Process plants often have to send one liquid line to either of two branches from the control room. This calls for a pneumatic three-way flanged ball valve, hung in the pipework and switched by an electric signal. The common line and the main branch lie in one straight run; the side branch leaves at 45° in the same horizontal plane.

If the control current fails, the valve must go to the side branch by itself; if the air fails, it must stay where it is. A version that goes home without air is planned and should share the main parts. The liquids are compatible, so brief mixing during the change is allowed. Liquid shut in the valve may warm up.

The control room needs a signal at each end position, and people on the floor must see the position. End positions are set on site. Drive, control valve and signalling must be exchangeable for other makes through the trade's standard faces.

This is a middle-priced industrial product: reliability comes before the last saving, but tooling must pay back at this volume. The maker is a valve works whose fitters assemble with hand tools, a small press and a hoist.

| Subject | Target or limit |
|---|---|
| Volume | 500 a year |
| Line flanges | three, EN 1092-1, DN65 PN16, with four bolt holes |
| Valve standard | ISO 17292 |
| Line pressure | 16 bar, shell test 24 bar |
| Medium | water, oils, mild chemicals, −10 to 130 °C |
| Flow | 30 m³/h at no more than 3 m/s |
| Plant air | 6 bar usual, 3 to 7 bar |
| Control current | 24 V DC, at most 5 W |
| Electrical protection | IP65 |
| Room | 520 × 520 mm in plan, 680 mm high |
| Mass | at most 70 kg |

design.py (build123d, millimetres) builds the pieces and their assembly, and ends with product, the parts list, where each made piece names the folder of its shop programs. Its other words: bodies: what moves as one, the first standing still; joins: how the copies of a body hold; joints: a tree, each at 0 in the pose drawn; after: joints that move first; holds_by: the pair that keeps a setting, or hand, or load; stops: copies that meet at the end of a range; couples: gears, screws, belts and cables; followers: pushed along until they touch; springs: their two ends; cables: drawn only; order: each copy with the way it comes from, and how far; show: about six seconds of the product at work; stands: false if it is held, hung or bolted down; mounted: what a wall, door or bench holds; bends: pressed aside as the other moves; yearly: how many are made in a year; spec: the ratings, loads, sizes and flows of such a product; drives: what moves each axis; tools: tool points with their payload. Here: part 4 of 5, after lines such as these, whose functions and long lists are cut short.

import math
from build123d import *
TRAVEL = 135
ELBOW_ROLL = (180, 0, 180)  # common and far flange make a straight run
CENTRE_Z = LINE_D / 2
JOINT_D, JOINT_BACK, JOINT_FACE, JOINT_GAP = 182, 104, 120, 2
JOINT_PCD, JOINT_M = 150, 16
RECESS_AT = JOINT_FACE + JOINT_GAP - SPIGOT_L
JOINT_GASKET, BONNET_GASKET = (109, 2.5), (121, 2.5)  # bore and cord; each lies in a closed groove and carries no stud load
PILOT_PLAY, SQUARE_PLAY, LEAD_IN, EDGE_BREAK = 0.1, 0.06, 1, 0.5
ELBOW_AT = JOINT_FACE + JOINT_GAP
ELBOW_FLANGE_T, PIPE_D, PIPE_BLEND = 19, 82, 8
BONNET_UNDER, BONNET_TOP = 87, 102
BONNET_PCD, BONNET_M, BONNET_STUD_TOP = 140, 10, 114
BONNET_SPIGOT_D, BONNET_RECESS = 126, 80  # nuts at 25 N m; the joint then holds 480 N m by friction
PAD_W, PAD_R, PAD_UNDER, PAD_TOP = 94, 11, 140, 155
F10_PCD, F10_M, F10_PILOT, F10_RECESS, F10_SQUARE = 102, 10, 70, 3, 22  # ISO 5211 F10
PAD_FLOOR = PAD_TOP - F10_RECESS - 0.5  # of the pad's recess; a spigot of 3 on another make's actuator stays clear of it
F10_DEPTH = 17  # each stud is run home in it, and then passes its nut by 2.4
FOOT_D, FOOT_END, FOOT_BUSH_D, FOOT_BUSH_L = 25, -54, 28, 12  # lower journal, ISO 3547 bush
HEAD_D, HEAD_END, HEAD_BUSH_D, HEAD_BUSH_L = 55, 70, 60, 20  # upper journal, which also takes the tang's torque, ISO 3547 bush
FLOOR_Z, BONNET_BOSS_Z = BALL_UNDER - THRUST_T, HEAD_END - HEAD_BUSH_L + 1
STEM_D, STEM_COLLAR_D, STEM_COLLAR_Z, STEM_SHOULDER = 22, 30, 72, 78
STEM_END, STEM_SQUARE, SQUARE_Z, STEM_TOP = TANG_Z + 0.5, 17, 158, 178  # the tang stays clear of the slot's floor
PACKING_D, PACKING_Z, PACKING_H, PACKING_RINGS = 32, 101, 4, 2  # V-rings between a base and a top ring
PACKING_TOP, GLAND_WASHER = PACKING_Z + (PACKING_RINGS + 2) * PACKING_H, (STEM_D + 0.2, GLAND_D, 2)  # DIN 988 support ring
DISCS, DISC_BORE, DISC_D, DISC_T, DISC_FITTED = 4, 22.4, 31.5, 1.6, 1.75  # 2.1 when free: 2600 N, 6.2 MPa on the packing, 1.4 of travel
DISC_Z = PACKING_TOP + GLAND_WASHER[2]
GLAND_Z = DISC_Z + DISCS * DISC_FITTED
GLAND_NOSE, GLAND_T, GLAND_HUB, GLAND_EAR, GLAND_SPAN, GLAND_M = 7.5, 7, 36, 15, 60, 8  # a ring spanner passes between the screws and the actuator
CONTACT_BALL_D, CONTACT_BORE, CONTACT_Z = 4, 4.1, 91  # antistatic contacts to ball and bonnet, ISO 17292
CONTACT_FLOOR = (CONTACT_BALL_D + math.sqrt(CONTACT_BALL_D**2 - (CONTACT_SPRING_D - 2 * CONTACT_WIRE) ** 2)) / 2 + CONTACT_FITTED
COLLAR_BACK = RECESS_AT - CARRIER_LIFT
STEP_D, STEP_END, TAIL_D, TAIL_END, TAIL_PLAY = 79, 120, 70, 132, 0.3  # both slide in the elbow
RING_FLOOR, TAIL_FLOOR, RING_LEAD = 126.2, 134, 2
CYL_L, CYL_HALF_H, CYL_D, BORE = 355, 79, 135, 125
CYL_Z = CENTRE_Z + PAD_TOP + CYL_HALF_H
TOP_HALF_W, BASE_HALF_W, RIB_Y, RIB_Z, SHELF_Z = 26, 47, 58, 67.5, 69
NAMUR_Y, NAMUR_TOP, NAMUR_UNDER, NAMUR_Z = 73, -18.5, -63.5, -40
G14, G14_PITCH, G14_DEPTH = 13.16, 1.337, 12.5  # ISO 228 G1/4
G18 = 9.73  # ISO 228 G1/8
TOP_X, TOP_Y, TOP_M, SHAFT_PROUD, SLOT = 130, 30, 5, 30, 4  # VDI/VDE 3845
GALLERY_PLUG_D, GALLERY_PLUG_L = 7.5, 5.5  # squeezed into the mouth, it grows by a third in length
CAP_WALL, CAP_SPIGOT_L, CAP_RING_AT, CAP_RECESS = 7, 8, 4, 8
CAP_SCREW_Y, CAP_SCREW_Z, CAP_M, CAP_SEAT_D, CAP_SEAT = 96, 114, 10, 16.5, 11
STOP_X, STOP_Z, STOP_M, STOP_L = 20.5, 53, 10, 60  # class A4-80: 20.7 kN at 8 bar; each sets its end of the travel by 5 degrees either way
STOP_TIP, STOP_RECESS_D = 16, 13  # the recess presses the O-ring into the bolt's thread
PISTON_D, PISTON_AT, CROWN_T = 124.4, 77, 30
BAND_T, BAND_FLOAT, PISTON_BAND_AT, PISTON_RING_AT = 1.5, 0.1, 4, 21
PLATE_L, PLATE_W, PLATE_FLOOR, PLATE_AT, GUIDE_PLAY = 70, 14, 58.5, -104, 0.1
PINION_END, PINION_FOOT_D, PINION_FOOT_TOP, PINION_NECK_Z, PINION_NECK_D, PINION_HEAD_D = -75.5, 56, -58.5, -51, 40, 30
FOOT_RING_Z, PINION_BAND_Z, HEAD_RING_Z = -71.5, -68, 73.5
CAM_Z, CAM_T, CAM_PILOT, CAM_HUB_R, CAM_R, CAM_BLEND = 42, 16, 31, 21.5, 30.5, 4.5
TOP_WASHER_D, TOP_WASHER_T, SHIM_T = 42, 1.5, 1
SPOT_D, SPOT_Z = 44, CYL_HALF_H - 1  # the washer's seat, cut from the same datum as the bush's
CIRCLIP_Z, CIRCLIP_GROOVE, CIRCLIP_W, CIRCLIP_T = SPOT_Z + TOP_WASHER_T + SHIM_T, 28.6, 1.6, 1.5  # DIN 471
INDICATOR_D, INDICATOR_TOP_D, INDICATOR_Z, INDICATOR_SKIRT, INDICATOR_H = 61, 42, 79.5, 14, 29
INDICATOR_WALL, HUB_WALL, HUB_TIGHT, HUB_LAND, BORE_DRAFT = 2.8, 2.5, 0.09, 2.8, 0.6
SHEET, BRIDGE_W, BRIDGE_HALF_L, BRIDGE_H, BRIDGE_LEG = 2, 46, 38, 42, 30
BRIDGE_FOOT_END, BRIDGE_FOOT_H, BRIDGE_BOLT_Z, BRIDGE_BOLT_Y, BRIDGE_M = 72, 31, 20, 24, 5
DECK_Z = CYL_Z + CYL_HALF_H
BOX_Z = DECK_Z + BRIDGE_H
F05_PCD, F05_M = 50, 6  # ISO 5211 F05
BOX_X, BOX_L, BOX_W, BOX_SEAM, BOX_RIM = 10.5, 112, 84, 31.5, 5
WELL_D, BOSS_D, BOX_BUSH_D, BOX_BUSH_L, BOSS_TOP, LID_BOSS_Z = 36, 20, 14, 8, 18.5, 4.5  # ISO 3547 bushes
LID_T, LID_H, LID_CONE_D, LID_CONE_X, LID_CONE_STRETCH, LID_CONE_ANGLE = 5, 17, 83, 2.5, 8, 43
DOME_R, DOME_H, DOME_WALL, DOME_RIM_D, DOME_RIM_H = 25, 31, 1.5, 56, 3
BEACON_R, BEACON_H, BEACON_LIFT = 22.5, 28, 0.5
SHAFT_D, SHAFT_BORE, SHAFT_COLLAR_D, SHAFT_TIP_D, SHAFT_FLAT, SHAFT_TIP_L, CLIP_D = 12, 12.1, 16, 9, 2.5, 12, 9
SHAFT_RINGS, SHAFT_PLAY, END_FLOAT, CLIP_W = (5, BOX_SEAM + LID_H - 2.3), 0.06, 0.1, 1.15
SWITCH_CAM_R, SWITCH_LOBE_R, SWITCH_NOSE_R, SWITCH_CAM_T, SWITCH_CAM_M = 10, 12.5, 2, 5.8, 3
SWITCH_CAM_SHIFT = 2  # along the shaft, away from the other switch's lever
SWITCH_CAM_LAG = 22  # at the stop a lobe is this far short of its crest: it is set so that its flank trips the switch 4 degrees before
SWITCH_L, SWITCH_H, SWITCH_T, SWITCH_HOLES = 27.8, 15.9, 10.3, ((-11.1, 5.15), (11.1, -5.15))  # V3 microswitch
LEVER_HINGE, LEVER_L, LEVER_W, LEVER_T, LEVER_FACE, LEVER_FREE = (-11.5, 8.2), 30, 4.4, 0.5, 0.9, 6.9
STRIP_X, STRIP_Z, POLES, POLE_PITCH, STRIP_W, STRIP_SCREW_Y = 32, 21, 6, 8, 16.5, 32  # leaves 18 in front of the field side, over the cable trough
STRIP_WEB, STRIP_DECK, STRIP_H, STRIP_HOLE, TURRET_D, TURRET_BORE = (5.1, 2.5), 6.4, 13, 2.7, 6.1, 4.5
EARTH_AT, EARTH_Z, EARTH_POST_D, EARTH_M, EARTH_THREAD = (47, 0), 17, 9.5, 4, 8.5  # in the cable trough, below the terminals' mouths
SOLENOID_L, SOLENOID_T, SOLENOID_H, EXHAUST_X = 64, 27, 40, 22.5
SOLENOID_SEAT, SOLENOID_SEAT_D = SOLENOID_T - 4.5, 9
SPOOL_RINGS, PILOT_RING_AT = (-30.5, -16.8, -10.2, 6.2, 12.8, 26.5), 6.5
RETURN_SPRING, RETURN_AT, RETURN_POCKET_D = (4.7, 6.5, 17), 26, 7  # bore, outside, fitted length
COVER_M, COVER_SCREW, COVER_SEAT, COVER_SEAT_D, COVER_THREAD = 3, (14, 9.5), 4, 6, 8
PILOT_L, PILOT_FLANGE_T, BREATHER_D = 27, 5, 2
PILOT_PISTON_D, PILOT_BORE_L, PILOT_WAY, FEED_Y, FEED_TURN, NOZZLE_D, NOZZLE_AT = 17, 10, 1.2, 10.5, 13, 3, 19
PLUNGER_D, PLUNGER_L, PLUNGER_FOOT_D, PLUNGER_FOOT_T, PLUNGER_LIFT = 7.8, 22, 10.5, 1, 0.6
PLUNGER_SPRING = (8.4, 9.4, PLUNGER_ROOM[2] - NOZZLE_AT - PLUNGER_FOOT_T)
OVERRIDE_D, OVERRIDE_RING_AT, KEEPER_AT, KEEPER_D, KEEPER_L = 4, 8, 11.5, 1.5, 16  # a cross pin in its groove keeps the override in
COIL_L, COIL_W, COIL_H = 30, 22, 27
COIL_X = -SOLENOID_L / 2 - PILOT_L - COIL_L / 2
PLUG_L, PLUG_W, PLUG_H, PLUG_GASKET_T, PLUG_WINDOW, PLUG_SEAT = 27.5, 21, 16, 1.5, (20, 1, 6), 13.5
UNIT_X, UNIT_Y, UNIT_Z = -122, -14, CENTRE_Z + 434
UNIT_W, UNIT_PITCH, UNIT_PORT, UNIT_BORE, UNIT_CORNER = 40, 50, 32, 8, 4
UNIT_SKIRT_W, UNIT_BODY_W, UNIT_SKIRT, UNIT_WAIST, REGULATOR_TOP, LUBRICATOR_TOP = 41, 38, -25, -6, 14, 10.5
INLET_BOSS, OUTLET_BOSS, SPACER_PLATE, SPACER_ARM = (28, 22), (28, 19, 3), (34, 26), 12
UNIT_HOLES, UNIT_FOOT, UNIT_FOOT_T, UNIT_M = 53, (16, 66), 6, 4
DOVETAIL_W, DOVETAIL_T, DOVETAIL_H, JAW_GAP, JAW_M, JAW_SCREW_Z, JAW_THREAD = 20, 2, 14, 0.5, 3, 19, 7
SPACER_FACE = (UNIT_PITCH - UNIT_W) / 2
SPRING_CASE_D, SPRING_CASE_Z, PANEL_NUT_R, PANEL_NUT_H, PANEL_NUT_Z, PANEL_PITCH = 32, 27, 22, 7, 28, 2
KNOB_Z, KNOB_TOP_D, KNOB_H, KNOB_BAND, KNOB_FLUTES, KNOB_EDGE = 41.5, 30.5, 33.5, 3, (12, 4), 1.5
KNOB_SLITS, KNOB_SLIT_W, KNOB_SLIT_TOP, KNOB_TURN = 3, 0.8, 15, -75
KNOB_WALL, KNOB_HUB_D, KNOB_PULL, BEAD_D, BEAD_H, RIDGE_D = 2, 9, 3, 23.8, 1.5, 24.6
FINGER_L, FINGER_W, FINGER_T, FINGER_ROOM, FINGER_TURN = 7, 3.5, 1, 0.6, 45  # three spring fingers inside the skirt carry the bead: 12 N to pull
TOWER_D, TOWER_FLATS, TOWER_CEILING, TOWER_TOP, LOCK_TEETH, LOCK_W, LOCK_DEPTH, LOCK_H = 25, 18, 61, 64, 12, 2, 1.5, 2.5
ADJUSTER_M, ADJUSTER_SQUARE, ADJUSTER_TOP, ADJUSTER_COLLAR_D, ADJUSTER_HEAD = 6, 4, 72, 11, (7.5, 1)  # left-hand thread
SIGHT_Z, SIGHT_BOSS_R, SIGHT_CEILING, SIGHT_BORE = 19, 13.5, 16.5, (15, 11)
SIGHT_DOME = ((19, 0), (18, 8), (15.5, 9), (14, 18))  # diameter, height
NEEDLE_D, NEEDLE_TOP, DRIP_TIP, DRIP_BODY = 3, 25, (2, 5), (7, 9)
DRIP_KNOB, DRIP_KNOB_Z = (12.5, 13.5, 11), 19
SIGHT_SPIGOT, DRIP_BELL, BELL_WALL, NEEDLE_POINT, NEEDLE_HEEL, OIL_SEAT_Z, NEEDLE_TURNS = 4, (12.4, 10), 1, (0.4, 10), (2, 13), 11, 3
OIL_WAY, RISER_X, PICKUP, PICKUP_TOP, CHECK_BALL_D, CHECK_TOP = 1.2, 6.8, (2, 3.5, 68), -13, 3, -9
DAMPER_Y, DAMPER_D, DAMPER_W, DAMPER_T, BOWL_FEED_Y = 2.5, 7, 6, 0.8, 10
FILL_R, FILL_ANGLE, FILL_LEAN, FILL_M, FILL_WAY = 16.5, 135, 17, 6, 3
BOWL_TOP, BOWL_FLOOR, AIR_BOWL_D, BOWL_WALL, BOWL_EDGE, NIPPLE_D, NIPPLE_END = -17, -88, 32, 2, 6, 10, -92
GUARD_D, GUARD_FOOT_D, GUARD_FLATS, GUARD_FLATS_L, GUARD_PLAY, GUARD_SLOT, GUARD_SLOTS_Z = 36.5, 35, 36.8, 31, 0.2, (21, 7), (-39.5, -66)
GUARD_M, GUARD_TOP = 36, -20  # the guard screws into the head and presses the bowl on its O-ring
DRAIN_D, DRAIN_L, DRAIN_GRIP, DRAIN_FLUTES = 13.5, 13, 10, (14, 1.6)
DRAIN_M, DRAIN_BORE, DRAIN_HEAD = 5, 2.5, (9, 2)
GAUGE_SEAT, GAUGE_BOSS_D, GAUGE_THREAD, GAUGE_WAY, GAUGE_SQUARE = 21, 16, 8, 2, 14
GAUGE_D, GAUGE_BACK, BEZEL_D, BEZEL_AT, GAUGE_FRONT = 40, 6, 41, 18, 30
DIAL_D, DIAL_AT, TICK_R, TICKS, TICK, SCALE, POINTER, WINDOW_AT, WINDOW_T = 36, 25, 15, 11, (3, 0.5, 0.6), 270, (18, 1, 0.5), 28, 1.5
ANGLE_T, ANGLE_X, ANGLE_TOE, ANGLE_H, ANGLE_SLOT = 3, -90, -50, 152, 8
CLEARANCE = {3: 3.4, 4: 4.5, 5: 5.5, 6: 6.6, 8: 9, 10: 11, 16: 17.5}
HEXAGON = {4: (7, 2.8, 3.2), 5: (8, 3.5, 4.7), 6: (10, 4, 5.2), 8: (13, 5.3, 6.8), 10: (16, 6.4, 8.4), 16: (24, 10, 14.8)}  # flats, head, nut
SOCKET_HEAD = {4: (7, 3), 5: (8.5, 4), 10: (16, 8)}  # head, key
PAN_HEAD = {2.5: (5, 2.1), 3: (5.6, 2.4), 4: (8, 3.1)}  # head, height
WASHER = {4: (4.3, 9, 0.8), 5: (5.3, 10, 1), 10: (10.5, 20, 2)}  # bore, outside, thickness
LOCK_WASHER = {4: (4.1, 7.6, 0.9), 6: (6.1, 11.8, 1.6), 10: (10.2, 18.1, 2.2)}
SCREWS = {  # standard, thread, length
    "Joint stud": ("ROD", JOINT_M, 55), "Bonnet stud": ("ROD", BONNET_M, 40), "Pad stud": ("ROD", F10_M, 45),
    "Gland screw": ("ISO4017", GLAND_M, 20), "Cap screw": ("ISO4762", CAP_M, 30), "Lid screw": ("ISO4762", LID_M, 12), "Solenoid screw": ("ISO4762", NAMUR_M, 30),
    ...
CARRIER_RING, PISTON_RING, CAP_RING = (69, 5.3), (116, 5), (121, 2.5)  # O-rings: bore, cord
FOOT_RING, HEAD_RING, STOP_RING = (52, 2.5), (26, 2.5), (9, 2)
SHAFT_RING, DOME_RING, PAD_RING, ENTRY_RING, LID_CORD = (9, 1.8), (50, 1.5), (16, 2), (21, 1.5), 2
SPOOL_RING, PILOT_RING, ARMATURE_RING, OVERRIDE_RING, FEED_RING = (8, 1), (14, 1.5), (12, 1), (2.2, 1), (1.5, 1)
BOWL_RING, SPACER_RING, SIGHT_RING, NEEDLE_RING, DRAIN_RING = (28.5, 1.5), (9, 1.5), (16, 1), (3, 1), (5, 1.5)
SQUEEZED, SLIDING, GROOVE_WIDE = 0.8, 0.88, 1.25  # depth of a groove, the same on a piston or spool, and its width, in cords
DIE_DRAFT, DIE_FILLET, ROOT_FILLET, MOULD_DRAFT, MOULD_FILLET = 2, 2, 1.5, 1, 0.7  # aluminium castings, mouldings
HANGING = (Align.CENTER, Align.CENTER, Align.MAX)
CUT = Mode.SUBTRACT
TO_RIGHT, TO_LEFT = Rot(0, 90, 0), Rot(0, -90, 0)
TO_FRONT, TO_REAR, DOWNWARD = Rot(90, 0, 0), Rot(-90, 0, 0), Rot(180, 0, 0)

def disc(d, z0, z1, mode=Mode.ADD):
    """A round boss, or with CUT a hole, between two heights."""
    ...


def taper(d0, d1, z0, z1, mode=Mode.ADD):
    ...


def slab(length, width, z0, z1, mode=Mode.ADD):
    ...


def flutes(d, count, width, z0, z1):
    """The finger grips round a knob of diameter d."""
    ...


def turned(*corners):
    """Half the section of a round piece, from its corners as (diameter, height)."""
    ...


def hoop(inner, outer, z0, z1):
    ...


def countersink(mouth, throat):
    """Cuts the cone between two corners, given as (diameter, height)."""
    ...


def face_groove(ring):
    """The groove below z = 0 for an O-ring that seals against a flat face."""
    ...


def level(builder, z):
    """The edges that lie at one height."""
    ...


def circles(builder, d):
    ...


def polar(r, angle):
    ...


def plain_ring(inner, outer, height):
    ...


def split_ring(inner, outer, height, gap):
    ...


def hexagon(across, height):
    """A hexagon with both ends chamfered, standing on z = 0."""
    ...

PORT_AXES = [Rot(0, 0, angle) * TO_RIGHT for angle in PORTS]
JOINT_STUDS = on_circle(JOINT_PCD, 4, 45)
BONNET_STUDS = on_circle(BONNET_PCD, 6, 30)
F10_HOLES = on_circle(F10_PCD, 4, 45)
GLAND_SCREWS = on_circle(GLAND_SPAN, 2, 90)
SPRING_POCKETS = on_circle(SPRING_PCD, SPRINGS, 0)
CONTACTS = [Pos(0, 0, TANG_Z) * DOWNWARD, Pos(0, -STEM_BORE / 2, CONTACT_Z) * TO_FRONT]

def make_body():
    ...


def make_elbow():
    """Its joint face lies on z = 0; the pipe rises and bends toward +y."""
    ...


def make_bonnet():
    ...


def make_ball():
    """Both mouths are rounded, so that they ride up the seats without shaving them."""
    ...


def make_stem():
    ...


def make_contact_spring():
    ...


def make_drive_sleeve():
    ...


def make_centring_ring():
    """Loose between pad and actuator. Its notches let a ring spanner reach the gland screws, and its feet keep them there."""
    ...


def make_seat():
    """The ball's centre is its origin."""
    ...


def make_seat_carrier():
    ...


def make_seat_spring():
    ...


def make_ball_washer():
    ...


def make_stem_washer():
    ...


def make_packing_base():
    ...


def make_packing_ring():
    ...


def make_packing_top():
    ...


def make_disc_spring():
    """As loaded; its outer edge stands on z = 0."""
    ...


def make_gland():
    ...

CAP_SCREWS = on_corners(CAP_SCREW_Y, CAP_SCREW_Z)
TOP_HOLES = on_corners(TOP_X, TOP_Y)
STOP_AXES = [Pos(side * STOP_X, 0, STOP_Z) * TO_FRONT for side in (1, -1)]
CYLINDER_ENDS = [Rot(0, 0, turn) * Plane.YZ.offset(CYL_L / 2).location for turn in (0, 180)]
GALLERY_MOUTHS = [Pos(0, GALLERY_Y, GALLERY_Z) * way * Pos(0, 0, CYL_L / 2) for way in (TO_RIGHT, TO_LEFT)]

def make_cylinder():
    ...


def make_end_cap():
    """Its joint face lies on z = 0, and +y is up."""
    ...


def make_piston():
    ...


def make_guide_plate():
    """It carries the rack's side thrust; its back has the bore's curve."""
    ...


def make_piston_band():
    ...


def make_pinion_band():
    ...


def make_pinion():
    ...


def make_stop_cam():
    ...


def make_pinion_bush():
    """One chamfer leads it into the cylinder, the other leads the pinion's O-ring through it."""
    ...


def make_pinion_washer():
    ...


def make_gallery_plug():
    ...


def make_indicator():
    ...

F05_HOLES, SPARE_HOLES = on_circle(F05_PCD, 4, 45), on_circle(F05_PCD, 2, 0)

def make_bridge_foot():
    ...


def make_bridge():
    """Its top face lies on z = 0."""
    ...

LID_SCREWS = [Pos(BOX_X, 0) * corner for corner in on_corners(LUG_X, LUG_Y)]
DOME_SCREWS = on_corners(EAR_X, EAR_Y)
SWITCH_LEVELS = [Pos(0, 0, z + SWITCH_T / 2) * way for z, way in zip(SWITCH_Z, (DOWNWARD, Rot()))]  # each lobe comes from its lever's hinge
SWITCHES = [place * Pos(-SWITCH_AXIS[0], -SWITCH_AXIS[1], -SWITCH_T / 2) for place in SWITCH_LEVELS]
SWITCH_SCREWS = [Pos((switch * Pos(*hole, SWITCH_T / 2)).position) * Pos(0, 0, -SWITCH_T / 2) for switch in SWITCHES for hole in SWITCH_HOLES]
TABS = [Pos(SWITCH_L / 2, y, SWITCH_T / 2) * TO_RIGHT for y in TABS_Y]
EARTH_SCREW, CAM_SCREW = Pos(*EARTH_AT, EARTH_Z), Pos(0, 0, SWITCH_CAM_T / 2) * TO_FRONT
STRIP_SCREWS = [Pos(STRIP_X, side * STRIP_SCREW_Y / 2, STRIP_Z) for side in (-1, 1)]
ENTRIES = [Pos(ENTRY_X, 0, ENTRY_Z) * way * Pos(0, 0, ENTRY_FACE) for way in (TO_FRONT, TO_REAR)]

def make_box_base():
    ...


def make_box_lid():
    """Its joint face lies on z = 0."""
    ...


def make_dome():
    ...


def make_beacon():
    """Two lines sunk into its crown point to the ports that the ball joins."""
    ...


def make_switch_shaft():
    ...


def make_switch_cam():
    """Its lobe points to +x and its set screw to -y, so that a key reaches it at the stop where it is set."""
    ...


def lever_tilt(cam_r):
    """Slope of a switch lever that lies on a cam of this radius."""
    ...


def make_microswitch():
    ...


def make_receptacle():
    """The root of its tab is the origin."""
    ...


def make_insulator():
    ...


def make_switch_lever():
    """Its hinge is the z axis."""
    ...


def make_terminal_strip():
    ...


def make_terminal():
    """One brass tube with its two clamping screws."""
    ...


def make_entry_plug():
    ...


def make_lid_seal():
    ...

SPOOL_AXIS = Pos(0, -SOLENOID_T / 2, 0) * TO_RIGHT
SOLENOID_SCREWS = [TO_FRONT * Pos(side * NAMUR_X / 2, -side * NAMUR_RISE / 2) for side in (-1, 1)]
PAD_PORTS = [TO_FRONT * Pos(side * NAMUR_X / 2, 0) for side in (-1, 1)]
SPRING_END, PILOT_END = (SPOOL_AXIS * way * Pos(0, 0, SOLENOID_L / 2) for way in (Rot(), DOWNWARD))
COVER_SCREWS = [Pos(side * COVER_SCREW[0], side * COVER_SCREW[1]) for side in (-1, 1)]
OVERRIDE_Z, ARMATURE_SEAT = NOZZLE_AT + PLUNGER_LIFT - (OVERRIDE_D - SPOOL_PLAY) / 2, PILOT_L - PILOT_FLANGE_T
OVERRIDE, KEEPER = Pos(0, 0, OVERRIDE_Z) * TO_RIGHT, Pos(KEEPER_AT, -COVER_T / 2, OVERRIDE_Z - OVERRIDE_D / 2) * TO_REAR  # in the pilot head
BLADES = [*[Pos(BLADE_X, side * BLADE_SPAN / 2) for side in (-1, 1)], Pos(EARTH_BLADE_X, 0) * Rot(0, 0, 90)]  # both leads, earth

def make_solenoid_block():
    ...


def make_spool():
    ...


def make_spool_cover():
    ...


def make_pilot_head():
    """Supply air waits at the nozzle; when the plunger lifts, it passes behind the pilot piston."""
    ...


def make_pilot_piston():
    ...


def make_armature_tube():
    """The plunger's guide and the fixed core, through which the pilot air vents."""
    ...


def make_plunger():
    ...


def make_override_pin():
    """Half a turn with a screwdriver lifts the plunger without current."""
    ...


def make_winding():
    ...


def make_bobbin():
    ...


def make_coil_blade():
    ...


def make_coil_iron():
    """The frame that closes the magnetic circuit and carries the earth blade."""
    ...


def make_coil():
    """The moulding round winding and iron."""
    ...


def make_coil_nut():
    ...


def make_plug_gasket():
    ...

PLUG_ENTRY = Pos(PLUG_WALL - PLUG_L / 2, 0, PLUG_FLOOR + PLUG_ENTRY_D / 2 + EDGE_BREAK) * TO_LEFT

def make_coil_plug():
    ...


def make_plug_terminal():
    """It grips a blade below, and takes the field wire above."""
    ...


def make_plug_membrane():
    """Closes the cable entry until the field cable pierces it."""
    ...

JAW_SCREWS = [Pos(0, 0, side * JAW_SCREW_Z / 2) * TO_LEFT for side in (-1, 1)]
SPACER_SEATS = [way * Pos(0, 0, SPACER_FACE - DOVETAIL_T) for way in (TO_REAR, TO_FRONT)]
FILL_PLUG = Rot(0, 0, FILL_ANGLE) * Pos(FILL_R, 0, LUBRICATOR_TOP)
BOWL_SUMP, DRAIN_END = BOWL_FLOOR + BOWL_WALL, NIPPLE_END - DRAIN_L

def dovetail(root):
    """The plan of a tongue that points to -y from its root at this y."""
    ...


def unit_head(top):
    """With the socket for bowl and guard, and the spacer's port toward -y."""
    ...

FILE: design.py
def make_regulator_knob():
    """Pushed down, its teeth lock in the tower; pulled up over the detent, it turns the screw."""
    bore, ceiling, tower = TOWER_D + GUARD_PLAY, KNOB_H - KNOB_WALL, TOWER_TOP - KNOB_Z
    with BuildPart() as knob:
        taper(SPRING_CASE_D, KNOB_TOP_D, 0, KNOB_H)
        fillet(level(knob, KNOB_H), KNOB_EDGE)
        flutes(SPRING_CASE_D, *KNOB_FLUTES, KNOB_BAND, KNOB_H)
        disc(bore, 0, ceiling, CUT)
        with PolarLocations((bore + FINGER_T) / 2, KNOB_SLITS, FINGER_TURN):
            slab(FINGER_T + 2 * FINGER_ROOM, FINGER_W + 2 * FINGER_ROOM, 0, FINGER_L, CUT)
            slab(FINGER_T, FINGER_W, 0, FINGER_L)
        with PolarLocations((BEAD_D + FINGER_T) / 2, KNOB_SLITS, FINGER_TURN):
            slab(FINGER_T, FINGER_W, 0, BEAD_H)
        with PolarLocations(TOWER_D / 2, LOCK_TEETH):
            slab(2 * LOCK_DEPTH - GUARD_PLAY, LOCK_W - GUARD_PLAY, tower - LOCK_H + GUARD_PLAY, ceiling)
        disc(KNOB_HUB_D, tower + LEAD_IN, ceiling)
        slab(ADJUSTER_SQUARE + GUIDE_PLAY, ADJUSTER_SQUARE + GUIDE_PLAY, tower, ceiling, CUT)
        with PolarLocations(SPRING_CASE_D / 2, KNOB_SLITS):
            slab(SPRING_CASE_D - BEAD_D, KNOB_SLIT_W, KNOB_BAND, KNOB_SLIT_TOP, CUT)
    return knob.part


def make_lubricator_head():
    """The pressure lost at the damper drives oil up the riser; it drips back into the air behind the damper."""
    floor = SIGHT_Z - SIGHT_SPIGOT
    with BuildPart() as head:
        add(Rot(0, 0, 180) * unit_head(LUBRICATOR_TOP))
        chamfer(level(head, LUBRICATOR_TOP), UNIT_CORNER - LEAD_IN)
        with BuildSketch(Plane.XY.offset(LUBRICATOR_TOP)):
            RegularPolygon(SIGHT_BOSS_R, 8, rotation=22.5)
        extrude(amount=SIGHT_Z - LUBRICATOR_TOP)
        with BuildSketch(Plane.XZ.offset(SIGHT_BOSS_R)):
            RectangleRounded(*OUTLET_BOSS)
        extrude(amount=UNIT_PORT - SIGHT_BOSS_R)
        with Locations(TO_FRONT):
            disc(UNIT_BORE, 0, UNIT_PORT, CUT)
            disc(G14, UNIT_PORT - G14_DEPTH, UNIT_PORT, CUT)
        disc(SIGHT_DOME[0][0], floor, SIGHT_Z, CUT)
        revolve(Pos(0, 0, floor) * face_groove(SIGHT_RING), Axis.Z, mode=CUT)
        disc(DRIP_TIP[0], 0, floor, CUT)
        with Locations((RISER_X, 0)):
            disc(PICKUP[1], BOWL_TOP, CHECK_TOP, CUT)
            disc(OIL_WAY, CHECK_TOP, floor, CUT)
        with Locations((0, DAMPER_Y)):
            disc(DAMPER_D, BOWL_TOP, 0, CUT)
        with Locations((0, BOWL_FEED_Y)):
            disc(OIL_WAY, BOWL_TOP, 0, CUT)
        with Locations(FILL_PLUG):
            disc(FILL_M, -FILL_M, 0, CUT)
            with Locations(Pos(0, 0, -FILL_M) * Rot(0, FILL_LEAN, 0)):
                disc(FILL_WAY, UNIT_SKIRT, LEAD_IN, CUT)
    return head.part


def make_damper():
    """A rubber plug with a tongue that stands in the air and bends as the flow grows."""
    with BuildPart() as damper:
        disc(DAMPER_D, BOWL_TOP, -UNIT_BORE / 2)
        slab(DAMPER_W, DAMPER_T, -UNIT_BORE / 2, 0)
    return damper.part


def make_sight_dome():
    with BuildPart() as dome:
        revolve(turned((0, 0), *SIGHT_DOME, (0, SIGHT_DOME[-1][1])), Axis.Z)
        revolve(hoop(SIGHT_BORE[0], SIGHT_DOME[0][0], -SIGHT_SPIGOT, 0), Axis.Z)
        taper(*SIGHT_BORE, 0, SIGHT_CEILING, CUT)
        disc(NEEDLE_D + GUIDE_PLAY, 0, NEEDLE_TOP, CUT)
    return dome.part


def make_drip_bell():
    """The oil rises between it and the sight dome, and the drops fall inside it."""
    with BuildPart() as bell:
        taper(*DRIP_BELL, -SIGHT_SPIGOT, DRIP_BODY[1] + BELL_WALL)
        taper(*[d - 2 * BELL_WALL for d in DRIP_BELL], -SIGHT_SPIGOT, DRIP_BODY[1], CUT)
        disc(DRIP_BODY[0], 0, SIGHT_CEILING, CUT)
    return bell.part


def make_drip_nozzle():
    with BuildPart() as nozzle:
        revolve(turned((OIL_WAY, DRIP_TIP[1]), DRIP_TIP, DRIP_BODY, (DRIP_BODY[0], SIGHT_CEILING), (OIL_WAY, SIGHT_CEILING)), Axis.Z)
        disc(NEEDLE_D, OIL_SEAT_Z, SIGHT_CEILING, CUT)
        disc(NEEDLE_D + 2 * SQUEEZED * NEEDLE_RING[1], SIGHT_CEILING - GROOVE_WIDE * NEEDLE_RING[1], SIGHT_CEILING, CUT)
        with Locations(Pos(0, 0, (OIL_SEAT_Z + NEEDLE_HEEL[1]) / 2) * TO_RIGHT):
            disc(OIL_WAY, 0, DRIP_BODY[0], CUT)
    return nozzle.part


def make_drip_needle():
    with BuildPart() as needle:
        revolve(turned((0, NEEDLE_POINT[1]), NEEDLE_POINT, NEEDLE_HEEL, (0, NEEDLE_HEEL[1])), Axis.Z)
        disc(NEEDLE_D, NEEDLE_HEEL[1], NEEDLE_TOP)
    return needle.part


def make_drip_knob():
    with BuildPart() as knob:
        taper(*DRIP_KNOB[:2], 0, DRIP_KNOB[2])
        fillet(knob.edges().filter_by(GeomType.CIRCLE), KNOB_EDGE)
        disc(NEEDLE_D, 0, NEEDLE_TOP - DRIP_KNOB_Z, CUT)
    return knob.part


def make_oil_bowl():
    with BuildPart() as bowl:
        disc(AIR_BOWL_D, BOWL_FLOOR, BOWL_TOP)
        fillet(level(bowl, BOWL_FLOOR), BOWL_EDGE)
        offset(amount=-BOWL_WALL, openings=bowl.faces().sort_by(Axis.Z)[-1])
        disc(NIPPLE_D, NIPPLE_END, BOWL_FLOOR)
    return bowl.part


def make_filter_bowl():
    with BuildPart() as bowl:
        add(make_oil_bowl())
        disc(DRAIN_M + GUIDE_PLAY, NIPPLE_END, BOWL_SUMP, CUT)
        disc(DRAIN_RING[0] + 2 * DRAIN_RING[1], BOWL_SUMP - SQUEEZED * DRAIN_RING[1], BOWL_SUMP, CUT)
    return bowl.part


def make_bowl_guard():
    foot = BOWL_FLOOR - BOWL_WALL
    with BuildPart() as guard:
        taper(GUARD_FOOT_D, GUARD_D, foot, UNIT_SKIRT)
        fillet(level(guard, foot), BOWL_EDGE)
        with BuildSketch(Plane.XY.offset(UNIT_SKIRT)):
            RegularPolygon(GUARD_FLATS / 2, 8, major_radius=False, rotation=22.5)
        extrude(amount=-GUARD_FLATS_L, taper=BORE_DRAFT)
        disc(GUARD_M, UNIT_SKIRT, GUARD_TOP)
        with BuildPart(mode=CUT) as hollow:
            disc(AIR_BOWL_D + GUARD_PLAY, BOWL_FLOOR, GUARD_TOP)
            fillet(level(hollow, BOWL_FLOOR), BOWL_EDGE - EDGE_BREAK)
        disc(NIPPLE_D + GUARD_PLAY, foot, BOWL_FLOOR, CUT)
        with BuildSketch(Plane.XZ, Plane.YZ):
            with Locations(*[(0, z) for z in GUARD_SLOTS_Z]):
                SlotOverall(*GUARD_SLOT, rotation=90)
        extrude(amount=UNIT_W / 2, both=True, mode=CUT)
    return guard.part


def make_drain_stem():
    """The knob draws its head onto the O-ring; slackened and pushed up, it lets the water out by its cross hole."""
    head_d, head_t = DRAIN_HEAD
    with BuildPart() as stem:
        disc(DRAIN_M, DRAIN_END, BOWL_SUMP)
        disc(head_d, BOWL_SUMP, BOWL_SUMP + head_t)
        disc(DRAIN_BORE, DRAIN_END, BOWL_FLOOR, CUT)
        with Locations(Pos(0, 0, BOWL_FLOOR - DRAIN_BORE / 2) * TO_FRONT):
            disc(BREATHER_D, -DRAIN_M, DRAIN_M, CUT)
    return stem.part


def make_drain_knob():
    with BuildPart() as knob:
        disc(DRAIN_D, DRAIN_END, NIPPLE_END)
        chamfer(level(knob, DRAIN_END), LEAD_IN)
        flutes(DRAIN_D, *DRAIN_FLUTES, DRAIN_END, DRAIN_END + DRAIN_GRIP)
        disc(DRAIN_M, DRAIN_END, NIPPLE_END, CUT)
    return knob.part


def dovetail_slots():
    for turn in (0, 180):
        extrude(Rot(0, 0, turn) * dovetail(SPACER_FACE), SPACER_PLATE[1] / 2, both=True, mode=CUT)


def make_unit_spacer():
    """The spacer between the heads, with the T foot that holds the unit."""
    wall = ANGLE_X - UNIT_X
    with BuildPart() as spacer:
        with BuildSketch(Plane.XZ) as web:
            Rectangle(*SPACER_PLATE)
            with Locations((wall, 0)):
                Rectangle(wall, SPACER_ARM, align=(Align.MAX, Align.CENTER))
                Rectangle(UNIT_FOOT_T, UNIT_HOLES, align=(Align.MAX, Align.CENTER))
            fillet(web.vertices().filter_by(lambda v: abs(v.Y) < SPACER_ARM), UNIT_FOOT_T / 2)
        extrude(amount=SPACER_FACE, both=True)
        with BuildSketch(Plane.YZ.offset(wall)):
            RectangleRounded(*UNIT_FOOT, UNIT_CORNER)
        extrude(amount=-UNIT_FOOT_T)
        split(bisect_by=Plane.YZ.offset(JAW_GAP - DOVETAIL_W / 2))
        dovetail_slots()
        with Locations(TO_RIGHT):
            with GridLocations(UNIT_HOLES, 1, 2, 1):
                disc(CLEARANCE[UNIT_M], wall - UNIT_FOOT_T, wall, CUT)
        with Locations(*SPACER_SEATS):
            disc(UNIT_BORE, -SPACER_FACE, 0, CUT)
            disc(SPACER_RING[0] + 2 * SPACER_RING[1], -SQUEEZED * SPACER_RING[1], 0, CUT)
        with Locations(*JAW_SCREWS):
            disc(JAW_M, DOVETAIL_W / 2 - JAW_THREAD, DOVETAIL_W / 2, CUT)
    return spacer.part


def make_spacer_jaw():
    """Two screws draw it up the dovetails, and so both heads onto the spacer's O-rings."""
    with BuildPart() as jaw:
        Box(SPACER_PLATE[0], 2 * SPACER_FACE, SPACER_PLATE[1])
        split(bisect_by=Plane.YZ.offset(-DOVETAIL_W / 2 - JAW_GAP), keep=Keep.BOTTOM)
        dovetail_slots()
        with Locations(*JAW_SCREWS):
            disc(CLEARANCE[JAW_M], 0, SPACER_PLATE[0], CUT)
    return jaw.part


def make_gauge():
    """The shoulder of its G1/8 thread lies on z = 0."""
    zero = (360 - SCALE) / 2
    with BuildPart() as gauge:
        disc(GAUGE_D, GAUGE_BACK, BEZEL_AT)
        disc(BEZEL_D, BEZEL_AT, GAUGE_FRONT)
        fillet(level(gauge, GAUGE_BACK) + level(gauge, GAUGE_FRONT), DIE_FILLET)
        disc(DIAL_D, DIAL_AT, GAUGE_FRONT, CUT)
        with Locations((0, 0, DIAL_AT)):
            with PolarLocations(TICK_R, TICKS, zero, SCALE, endpoint=True):
                Box(*TICK, mode=CUT)
            disc(TICK[0], 0, WINDOW_T)
            with Locations(Rot(0, 0, -zero) * Pos(TICK_R - POINTER[0] / 2, 0, WINDOW_T)):
                Box(*POINTER, align=HANGING)
        slab(GAUGE_SQUARE, GAUGE_SQUARE, 0, GAUGE_BACK)
        disc(G18, -GAUGE_THREAD, 0)
        disc(GAUGE_WAY, -GAUGE_THREAD, GAUGE_BACK, CUT)
    return gauge.part


def make_gauge_window():
    with BuildPart() as window:
        disc(DIAL_D, WINDOW_AT, WINDOW_AT + WINDOW_T)
    return window.part


# ---- Fasteners, bushes and O-rings


def make_stud(m, length):
    with BuildPart() as stud:
        disc(m, -length, 0)
        chamfer(circles(stud, m), 0.6)
    return stud.part


def shank(m, length):
    with BuildPart() as rod:
        disc(m, -length, 0)
        chamfer(rod.edges().group_by(Axis.Z)[0], min(0.12 * m, 0.6))
    return rod.part


def make_hex_bolt(m, length):
    with BuildPart() as bolt:
        add(shank(m, length))
        add(hexagon(*HEXAGON[m][:2]))
    return bolt.part


def make_nut(m):
    across, _, height = HEXAGON[m]
    with BuildPart() as nut:
        add(hexagon(across, height))
        disc(m, 0, height, CUT)
    return nut.part


def make_socket_screw(m, length):
    head, key = SOCKET_HEAD[m]
    with BuildPart() as screw:
        add(shank(m, length))
        disc(head, 0, m)
        chamfer(screw.edges().group_by(Axis.Z)[-1], m / 10)
        with BuildSketch(Plane.XY.offset(m)):
            RegularPolygon(key / 2, 6, major_radius=False)
        extrude(amount=-0.55 * m, mode=CUT)
    return screw.part


def make_pan_screw(m, length):
    head, height = PAN_HEAD[m]
    with BuildPart() as screw:
        add(shank(m, length))
        disc(head, 0, height)
        fillet(screw.edges().group_by(Axis.Z)[-1], 0.55 * height)
        with Locations(Rot(0, 0, 0), Rot(0, 0, 90)):
            slab(m, 0.2 * m, 0.4 * height, height, CUT)
    return screw.part


def make_set_screw(m, length):
    with BuildPart() as screw:
        add(shank(m, length))
        with BuildSketch():
            RegularPolygon(m / 4, 6, major_radius=False)
        extrude(amount=-m / 2, mode=CUT)
    return screw.part


def make_screw(name):
    standard, m, length = SCREWS[name]
    return {"ROD": make_stud, "ISO4762": make_socket_screw, "ISO4017": make_hex_bolt, "ISO7045": make_pan_screw, "ISO4026": make_set_screw}[standard](m, length)


def make_steel_ball(d):
    with BuildPart() as ball:
        Sphere(d / 2)
    return ball.part


def make_o_ring(bore, cord):
    with BuildPart() as ring:
        Torus((bore + cord) / 2, cord / 2)
    return ring.part


def make_circlip():
    """DIN 471 30 x 1.5, sprung into its groove."""
    inner = CIRCLIP_GROOVE / 2
    with BuildPart() as clip:
        with BuildSketch():
            with Locations((0, 0.7)):
                Circle(inner + 2.8)
            Rectangle(12.2, inner + 5, align=(Align.CENTER, Align.MAX))
            Circle(inner + 5, mode=Mode.INTERSECT)
            Circle(inner, mode=CUT)
            Rectangle(4.2, 2 * inner, align=(Align.CENTER, Align.MAX), mode=CUT)
            with Locations((-4.1, -inner - 2.5), (4.1, -inner - 2.5)):
                Circle(1, mode=CUT)
        extrude(amount=CIRCLIP_T)
    return clip.part


def make_shaft_bush():
    """ISO 3547. Its inside chamfers lead the shaft's O-ring through it."""
    with BuildPart() as bush:
        add(split_ring(SHAFT_D, BOX_BUSH_D, BOX_BUSH_L, 0.2))
        for end, way in ((0, 1), (BOX_BUSH_L, -1)):
            countersink((SHAFT_D + 2 * EDGE_BREAK, end), (SHAFT_D, end + way * EDGE_BREAK))
    return bush.part


def make_shaft_clip():
    """DIN 6799 9."""
    with BuildPart() as clip:
        add(plain_ring(CLIP_D, 18.5, 1.1))
        with Locations((CLIP_D, 0)):
            slab(2 * CLIP_D, 0.85 * CLIP_D, 0, 1.1, CUT)
    return clip.part


# ---- Where the modules stand

VALVE = Pos(0, 0, CENTRE_Z)
NECKS = [VALVE * axis for axis in PORT_AXES]
ELBOWS = [neck * Pos(0, 0, ELBOW_AT) * Rot(0, 0, roll) for neck, roll in zip(NECKS, ELBOW_ROLL)]
GLAND_EARS = [VALVE * hole * Pos(0, 0, GLAND_Z + GLAND_NOSE + GLAND_T) for hole in GLAND_SCREWS]
DISC_PAIRS = [VALVE * Pos(0, 0, DISC_Z + k * DISC_FITTED) for k in range(1, DISCS, 2)]
ACTUATOR = Pos(0, 0, CYL_Z)
HALVES = [ACTUATOR * Rot(0, 0, turn) for turn in (0, 180)]  # right, left
PISTONS = [half * Pos(PISTON_AT, 0, 0) for half in HALVES]
CAPS = [ACTUATOR * end for end in CYLINDER_ENDS]
BRIDGE_BOLTS = [half * Pos(0, side * BRIDGE_BOLT_Y / 2, CYL_HALF_H + BRIDGE_BOLT_Z) * TO_RIGHT for half in HALVES for side in (-1, 1)]
DECK_BOLTS = [hole * Pos(0, 0, DECK_Z + SHEET + (ANGLE_T if hole.position.X < 0 else 0)) for hole in TOP_HOLES]
BOX = Pos(0, 0, BOX_Z)
LID = BOX * Pos(0, 0, BOX_SEAM)
PRESSED, RELEASED = lever_tilt(SWITCH_NOSE_R + polar(SWITCH_LOBE_R - SWITCH_NOSE_R, SWITCH_CAM_LAG)[0]), lever_tilt(SWITCH_CAM_R)
LEVERS = [BOX * switch * Pos(*LEVER_HINGE) * Rot(0, 0, tilt) for switch, tilt in zip(SWITCHES, (PRESSED, RELEASED))]
SWITCH_CAMS = [BOX * place * Pos(0, 0, SWITCH_CAM_SHIFT - SWITCH_CAM_T / 2) * Rot(0, 0, PRESSED - 90 - SWITCH_CAM_LAG - away) for place, away in zip(SWITCH_LEVELS, (0, TRAVEL))]
RECEPTACLES = [BOX * switch * tab for switch in SWITCHES for tab in TABS]
STRIP = BOX * Pos(STRIP_X, 0, STRIP_Z) * Rot(0, 0, 90)
TERMINALS = [STRIP * Pos((k - (POLES - 1) / 2) * POLE_PITCH, 0) for k in range(POLES)]
SOLENOID = Pos(0, -NAMUR_Y, CYL_Z + NAMUR_Z)
COIL = SOLENOID * Pos(COIL_X, -SOLENOID_T / 2, 0)
PILOT, PLUG = SOLENOID * PILOT_END, COIL * Pos(0, 0, COIL_H / 2 + PLUG_GASKET_T)
UNIT = Pos(UNIT_X, UNIT_Y, UNIT_Z)
REGULATOR, LUBRICATOR = UNIT * Pos(0, UNIT_PITCH / 2, 0), UNIT * Pos(0, -UNIT_PITCH / 2, 0)
SIGHT = LUBRICATOR * Pos(0, 0, SIGHT_Z)
PICKUP_MOUTH = LUBRICATOR * Pos(RISER_X, 0, PICKUP_TOP)
GAUGE = REGULATOR * TO_LEFT * Pos(0, 0, GAUGE_SEAT) * Rot(0, 0, 180)
UNIT_SCREWS = [Pos(ANGLE_X, UNIT_Y, UNIT_Z + side * UNIT_HOLES / 2) for side in (-1, 1)]


def up(z):
    return Pos(0, 0, z)


if __name__ == "__main__":
    elbow, seat, carrier, spring, joint_gasket = make_elbow(), make_seat(), make_seat_carrier(), make_seat_spring(), make_o_ring(*JOINT_GASKET)
    piston, end_cap, bridge_foot, switch_cam = make_piston(), make_end_cap(), make_bridge_foot(), make_switch_cam()
    joint_nut, nut_m10, washer_m5 = make_nut(JOINT_M), make_nut(10), plain_ring(*WASHER[5])
    assembly = Compound(children=[
        VALVE * make_body(),  # Body-1
        *[place * elbow for place in ELBOWS],  # Elbow
        VALVE * make_bonnet(),  # Bonnet-1
        VALVE * make_ball(),  # Ball-1
        VALVE * make_stem(),  # Stem-1
        VALVE * up(SQUARE_Z) * make_drive_sleeve(),  # Drive sleeve-1
        VALVE * up(FLOOR_Z - FOOT_BUSH_L) * split_ring(FOOT_D, FOOT_BUSH_D, FOOT_BUSH_L, 0.3),  # Lower bush-1
        VALVE * up(BONNET_BOSS_Z) * split_ring(HEAD_D, HEAD_BUSH_D, HEAD_BUSH_L, 0.4),  # Upper bush-1
        VALVE * up(FLOOR_Z) * make_ball_washer(),  # Ball washer-1
        VALVE * up(STEM_SHOULDER) * make_stem_washer(),  # Stem washer-1
        *[VALVE * place * up(-CONTACT_FLOOR) * make_contact_spring() for place in CONTACTS],  # Contact spring
        *[VALVE * place * up(-CONTACT_BALL_D / 2) * make_steel_ball(CONTACT_BALL_D) for place in CONTACTS],  # Contact ball
        VALVE * up(PACKING_Z) * make_packing_base(),  # Packing base-1
        *[VALVE * up(PACKING_Z + (k + 1) * PACKING_H) * make_packing_ring() for k in range(PACKING_RINGS)],  # Packing ring
        VALVE * up(PACKING_TOP - PACKING_H) * make_packing_top(),  # Packing top-1
        VALVE * up(PACKING_TOP) * plain_ring(*GLAND_WASHER),  # Gland washer-1
        *[place * way * up(-DISC_FITTED) * make_disc_spring() for place in DISC_PAIRS for way in (Rot(), DOWNWARD)],  # Disc spring
        VALVE * up(GLAND_Z) * make_gland(),  # Gland-1
        *[place * make_screw("Gland screw") for place in GLAND_EARS],  # Gland screw
        VALVE * up(BONNET_RECESS - SQUEEZED * BONNET_GASKET[1] / 2) * make_o_ring(*BONNET_GASKET),  # Bonnet gasket-1
        *[VALVE * hole * up(BONNET_STUD_TOP) * make_screw("Bonnet stud") for hole in BONNET_STUDS],  # Bonnet stud
        *[VALVE * hole * up(BONNET_TOP) * Rot(0, 0, 30) * nut_m10 for hole in BONNET_STUDS],  # Bonnet nut
        *[neck * seat for neck in NECKS],  # Seat
        *[neck * carrier for neck in NECKS],  # Seat carrier
        *[neck * up((STEP_END + RING_FLOOR) / 2) * make_o_ring(*CARRIER_RING) for neck in NECKS],  # Carrier O-ring
        *[neck * pocket * up(COLLAR_BACK) * spring for neck in NECKS for pocket in SPRING_POCKETS],  # Seat spring
        *[neck * up(RECESS_AT - SQUEEZED * JOINT_GASKET[1] / 2) * joint_gasket for neck in NECKS],  # Joint gasket
        *[neck * hole * up(ELBOW_AT + ELBOW_FLANGE_T - EDGE_BREAK) * make_screw("Joint stud") for neck in NECKS for hole in JOINT_STUDS],  # Joint stud
        *[neck * hole * up(JOINT_BACK) * DOWNWARD * joint_nut for neck in NECKS for hole in JOINT_STUDS],  # Joint nut
        *[VALVE * hole * up(PAD_UNDER) * DOWNWARD * split_ring(*LOCK_WASHER[F10_M], 0.5) for hole in F10_HOLES],  # Pad washer
        *[VALVE * hole * up(PAD_UNDER - LOCK_WASHER[F10_M][2]) * DOWNWARD * nut_m10 for hole in F10_HOLES],  # Pad nut
        *[VALVE * hole * up(PAD_TOP + F10_DEPTH) * make_screw("Pad stud") for hole in F10_HOLES],  # Pad stud
        VALVE * up(PAD_FLOOR) * make_centring_ring(),  # Centring ring-1
        ACTUATOR * make_cylinder(),  # Cylinder-1
        *[place * end_cap for place in CAPS],  # End cap
        *[place * up(-CAP_RING_AT) * make_o_ring(*CAP_RING) for place in CAPS],  # Cap O-ring
        *[place * hole * up(CAP_SEAT) * make_screw("Cap screw") for place in CAPS for hole in CAP_SCREWS],  # Cap screw
        *[ACTUATOR * mouth * up(-GALLERY_PLUG_L) * make_gallery_plug() for mouth in GALLERY_MOUTHS],  # Gallery plug
        *[place * piston for place in PISTONS],  # Piston
        *[place * TO_RIGHT * up(PISTON_RING_AT) * make_o_ring(*PISTON_RING) for place in PISTONS],  # Piston O-ring
        *[place * TO_RIGHT * up(PISTON_BAND_AT) * Rot(0, 0, 180) * make_piston_band() for place in PISTONS],  # Piston band
        *[place * Pos(PLATE_AT, -PLATE_FLOOR, 0) * TO_FRONT * make_guide_plate() for place in PISTONS],  # Guide plate
        ACTUATOR * make_pinion(),  # Pinion-1
        ACTUATOR * up(CAM_Z) * make_stop_cam(),  # Stop cam-1
        ACTUATOR * up(CAM_Z + CAM_T) * make_pinion_bush(),  # Pinion bush-1
        ACTUATOR * up(PINION_BAND_Z) * make_pinion_band(),  # Pinion band-1
        ACTUATOR * up(FOOT_RING_Z) * make_o_ring(*FOOT_RING),  # Lower pinion O-ring-1
        ACTUATOR * up(HEAD_RING_Z) * make_o_ring(*HEAD_RING),  # Upper pinion O-ring-1
        ACTUATOR * up(SPOT_Z) * make_pinion_washer(),  # Pinion washer-1
        ACTUATOR * up(SPOT_Z + TOP_WASHER_T) * plain_ring(PINION_HEAD_D, TOP_WASHER_D, SHIM_T),  # Pinion shim-1
        ACTUATOR * up(CIRCLIP_Z) * make_circlip(),  # Circlip-1

        ACTUATOR * up(INDICATOR_Z) * make_indicator(),  # Indicator-1
        *[ACTUATOR * axis * up(STOP_TIP + STOP_L) * Rot(0, 0, 30) * make_screw("Stop bolt") for axis in STOP_AXES],  # Stop bolt
        *[ACTUATOR * axis * up(RIB_Y - SQUEEZED * STOP_RING[1] / 2) * make_o_ring(*STOP_RING) for axis in STOP_AXES],  # Stop O-ring
        *[ACTUATOR * axis * up(RIB_Y) * plain_ring(*WASHER[STOP_M]) for axis in STOP_AXES],  # Stop washer
        *[ACTUATOR * axis * up(RIB_Y + WASHER[STOP_M][2]) * Rot(0, 0, 30) * nut_m10 for axis in STOP_AXES],  # Stop nut
        *[half * Pos(BRIDGE_HALF_L, 0, CYL_HALF_H) * bridge_foot for half in HALVES],  # Bridge foot
        BOX * make_bridge(),  # Bridge-1
        *[place * up(BRIDGE_HALF_L + SHEET) * washer_m5 for place in BRIDGE_BOLTS],  # Bridge washer
        *[place * up(BRIDGE_HALF_L + SHEET + WASHER[BRIDGE_M][2]) * make_screw("Bridge bolt") for place in BRIDGE_BOLTS],  # Bridge bolt
        *[place * up(BRIDGE_HALF_L - SHEET) * DOWNWARD * make_nut(BRIDGE_M) for place in BRIDGE_BOLTS],  # Bridge nut
        *[place * washer_m5 for place in DECK_BOLTS],  # Foot washer
        *[place * up(WASHER[TOP_M][2]) * make_screw("Bracket bolt") for place in DECK_BOLTS[:2]],  # Bracket bolt
        *[place * up(WASHER[TOP_M][2]) * make_screw("Foot bolt") for place in DECK_BOLTS[2:]],  # Foot bolt
        BOX * make_box_base(),  # Box base-1
        *[BOX * hole * up(-SHEET) * DOWNWARD * split_ring(*LOCK_WASHER[F05_M], 0.4) for hole in F05_HOLES],  # Box washer
        *[BOX * hole * up(-SHEET - LOCK_WASHER[F05_M][2]) * DOWNWARD * make_screw("Box bolt") for hole in F05_HOLES],  # Box bolt
        LID * make_box_lid(),  # Box lid-1
        LID * up(-SQUEEZED * LID_CORD / 2) * make_lid_seal(),  # Lid seal-1
        *[LID * hole * up(LID_T) * make_screw("Lid screw") for hole in LID_SCREWS],  # Lid screw
        LID * up(LID_H) * make_dome(),  # Dome-1
        LID * up(LID_H - SQUEEZED * DOME_RING[1] / 2) * make_o_ring(*DOME_RING),  # Dome O-ring-1
        *[LID * hole * up(LID_H + DOME_RIM_H) * make_screw("Dome screw") for hole in DOME_SCREWS],  # Dome screw
        LID * up(LID_H + BEACON_LIFT) * make_beacon(),  # Beacon-1
        BOX * make_switch_shaft(),  # Switch shaft-1
        *[BOX * up(z) * make_o_ring(*SHAFT_RING) for z in SHAFT_RINGS],  # Shaft O-ring
        BOX * up(BOSS_TOP) * make_shaft_clip(),  # Shaft clip-1
        *[place * make_shaft_bush() for place in (BOX * up(BOSS_TOP - BOX_BUSH_L), LID * up(LID_BOSS_Z))],  # Shaft bush
        *[place * switch_cam for place in SWITCH_CAMS],  # Switch cam
        *[place * CAM_SCREW * up(SWITCH_CAM_R - SHAFT_PLAY / 2) * make_screw("Cam screw") for place in SWITCH_CAMS],  # Cam screw
        *[BOX * switch * make_microswitch() for switch in SWITCHES],  # Microswitch
        *[place * make_switch_lever() for place in LEVERS],  # Switch lever
        *[place * make_receptacle() for place in RECEPTACLES],  # Receptacle
        *[place * make_insulator() for place in RECEPTACLES],  # Insulator
        *[BOX * post * up(SWITCH_T) * make_screw("Switch screw") for post in SWITCH_SCREWS],  # Switch screw
        STRIP * make_terminal_strip(),  # Terminal strip-1
        *[place * make_terminal() for place in TERMINALS],  # Terminal
        *[BOX * post * up(STRIP_DECK) * make_screw("Strip screw") for post in STRIP_SCREWS],  # Strip screw
        BOX * EARTH_SCREW * plain_ring(*WASHER[EARTH_M]),  # Earth washer-1
        BOX * EARTH_SCREW * up(WASHER[EARTH_M][2]) * split_ring(*LOCK_WASHER[EARTH_M], 0.3),  # Earth lock washer-1
        BOX * EARTH_SCREW * up(WASHER[EARTH_M][2] + LOCK_WASHER[EARTH_M][2]) * make_screw("Earth screw"),  # Earth screw-1
        *[BOX * entry * make_entry_plug() for entry in ENTRIES],  # Entry plug
        *[BOX * entry * up(SQUEEZED * ENTRY_RING[1] / 2) * make_o_ring(*ENTRY_RING) for entry in ENTRIES],  # Entry O-ring
        SOLENOID * make_solenoid_block(),  # Solenoid block-1
        SOLENOID * SPOOL_AXIS * make_spool(),  # Spool-1
        *[SOLENOID * SPOOL_AXIS * up(z) * make_o_ring(*SPOOL_RING) for z in SPOOL_RINGS],  # Spool O-ring
        SOLENOID * SPOOL_AXIS * up(RETURN_AT) * plain_ring(*RETURN_SPRING),  # Return spring-1
        SOLENOID * SPRING_END * make_spool_cover(),  # Spool cover-1
        PILOT * make_pilot_head(),  # Pilot head-1
        *[SOLENOID * end * hole * up(COVER_SEAT) * make_pan_screw(COVER_M, 10) for end in (SPRING_END, PILOT_END) for hole in COVER_SCREWS],  # Cover screw
        PILOT * make_pilot_piston(),  # Pilot piston-1
        PILOT * up(PILOT_RING_AT) * make_o_ring(*PILOT_RING),  # Pilot O-ring-1
        PILOT * up(NOZZLE_AT) * make_plunger(),  # Plunger-1
        PILOT * up(NOZZLE_AT + PLUNGER_FOOT_T) * plain_ring(*PLUNGER_SPRING),  # Plunger spring-1
        PILOT * up(PILOT_L) * make_armature_tube(),  # Armature tube-1
        PILOT * up(ARMATURE_SEAT + SQUEEZED * ARMATURE_RING[1] / 2) * make_o_ring(*ARMATURE_RING),  # Armature O-ring-1
        PILOT * Pos(0, FEED_Y, -SQUEEZED * FEED_RING[1] / 2) * make_o_ring(*FEED_RING),  # Feed O-ring-1
        PILOT * OVERRIDE * make_override_pin(),  # Override pin-1
        PILOT * OVERRIDE * up(OVERRIDE_RING_AT) * make_o_ring(*OVERRIDE_RING),  # Override O-ring-1
        PILOT * KEEPER * DOWNWARD * shank(KEEPER_D, KEEPER_L),  # Override keeper-1
        COIL * make_coil(),  # Coil-1
        COIL * make_bobbin(),  # Bobbin-1
        COIL * make_winding(),  # Winding-1
        COIL * make_coil_iron(),  # Coil iron-1
        *[COIL * place * make_coil_blade() for place in BLADES[:2]],  # Coil blade
        COIL * TO_LEFT * up(COIL_L / 2) * make_coil_nut(),  # Coil nut-1
        COIL * up(COIL_H / 2) * make_plug_gasket(),  # Plug gasket-1
        PLUG * make_coil_plug(),  # Coil plug-1
        *[PLUG * place * make_plug_terminal() for place in BLADES],  # Plug terminal
        PLUG * PLUG_ENTRY * make_plug_membrane(),  # Plug membrane-1
        PLUG * up(PLUG_SEAT) * make_pan_screw(COVER_M, 17.5),  # Plug screw-1
        *[SOLENOID * port * up(SQUEEZED * PAD_RING[1] / 2) * make_o_ring(*PAD_RING) for port in PAD_PORTS],  # Port O-ring
        *[SOLENOID * hole * up(SOLENOID_SEAT) * make_screw("Solenoid screw") for hole in SOLENOID_SCREWS],  # Solenoid screw
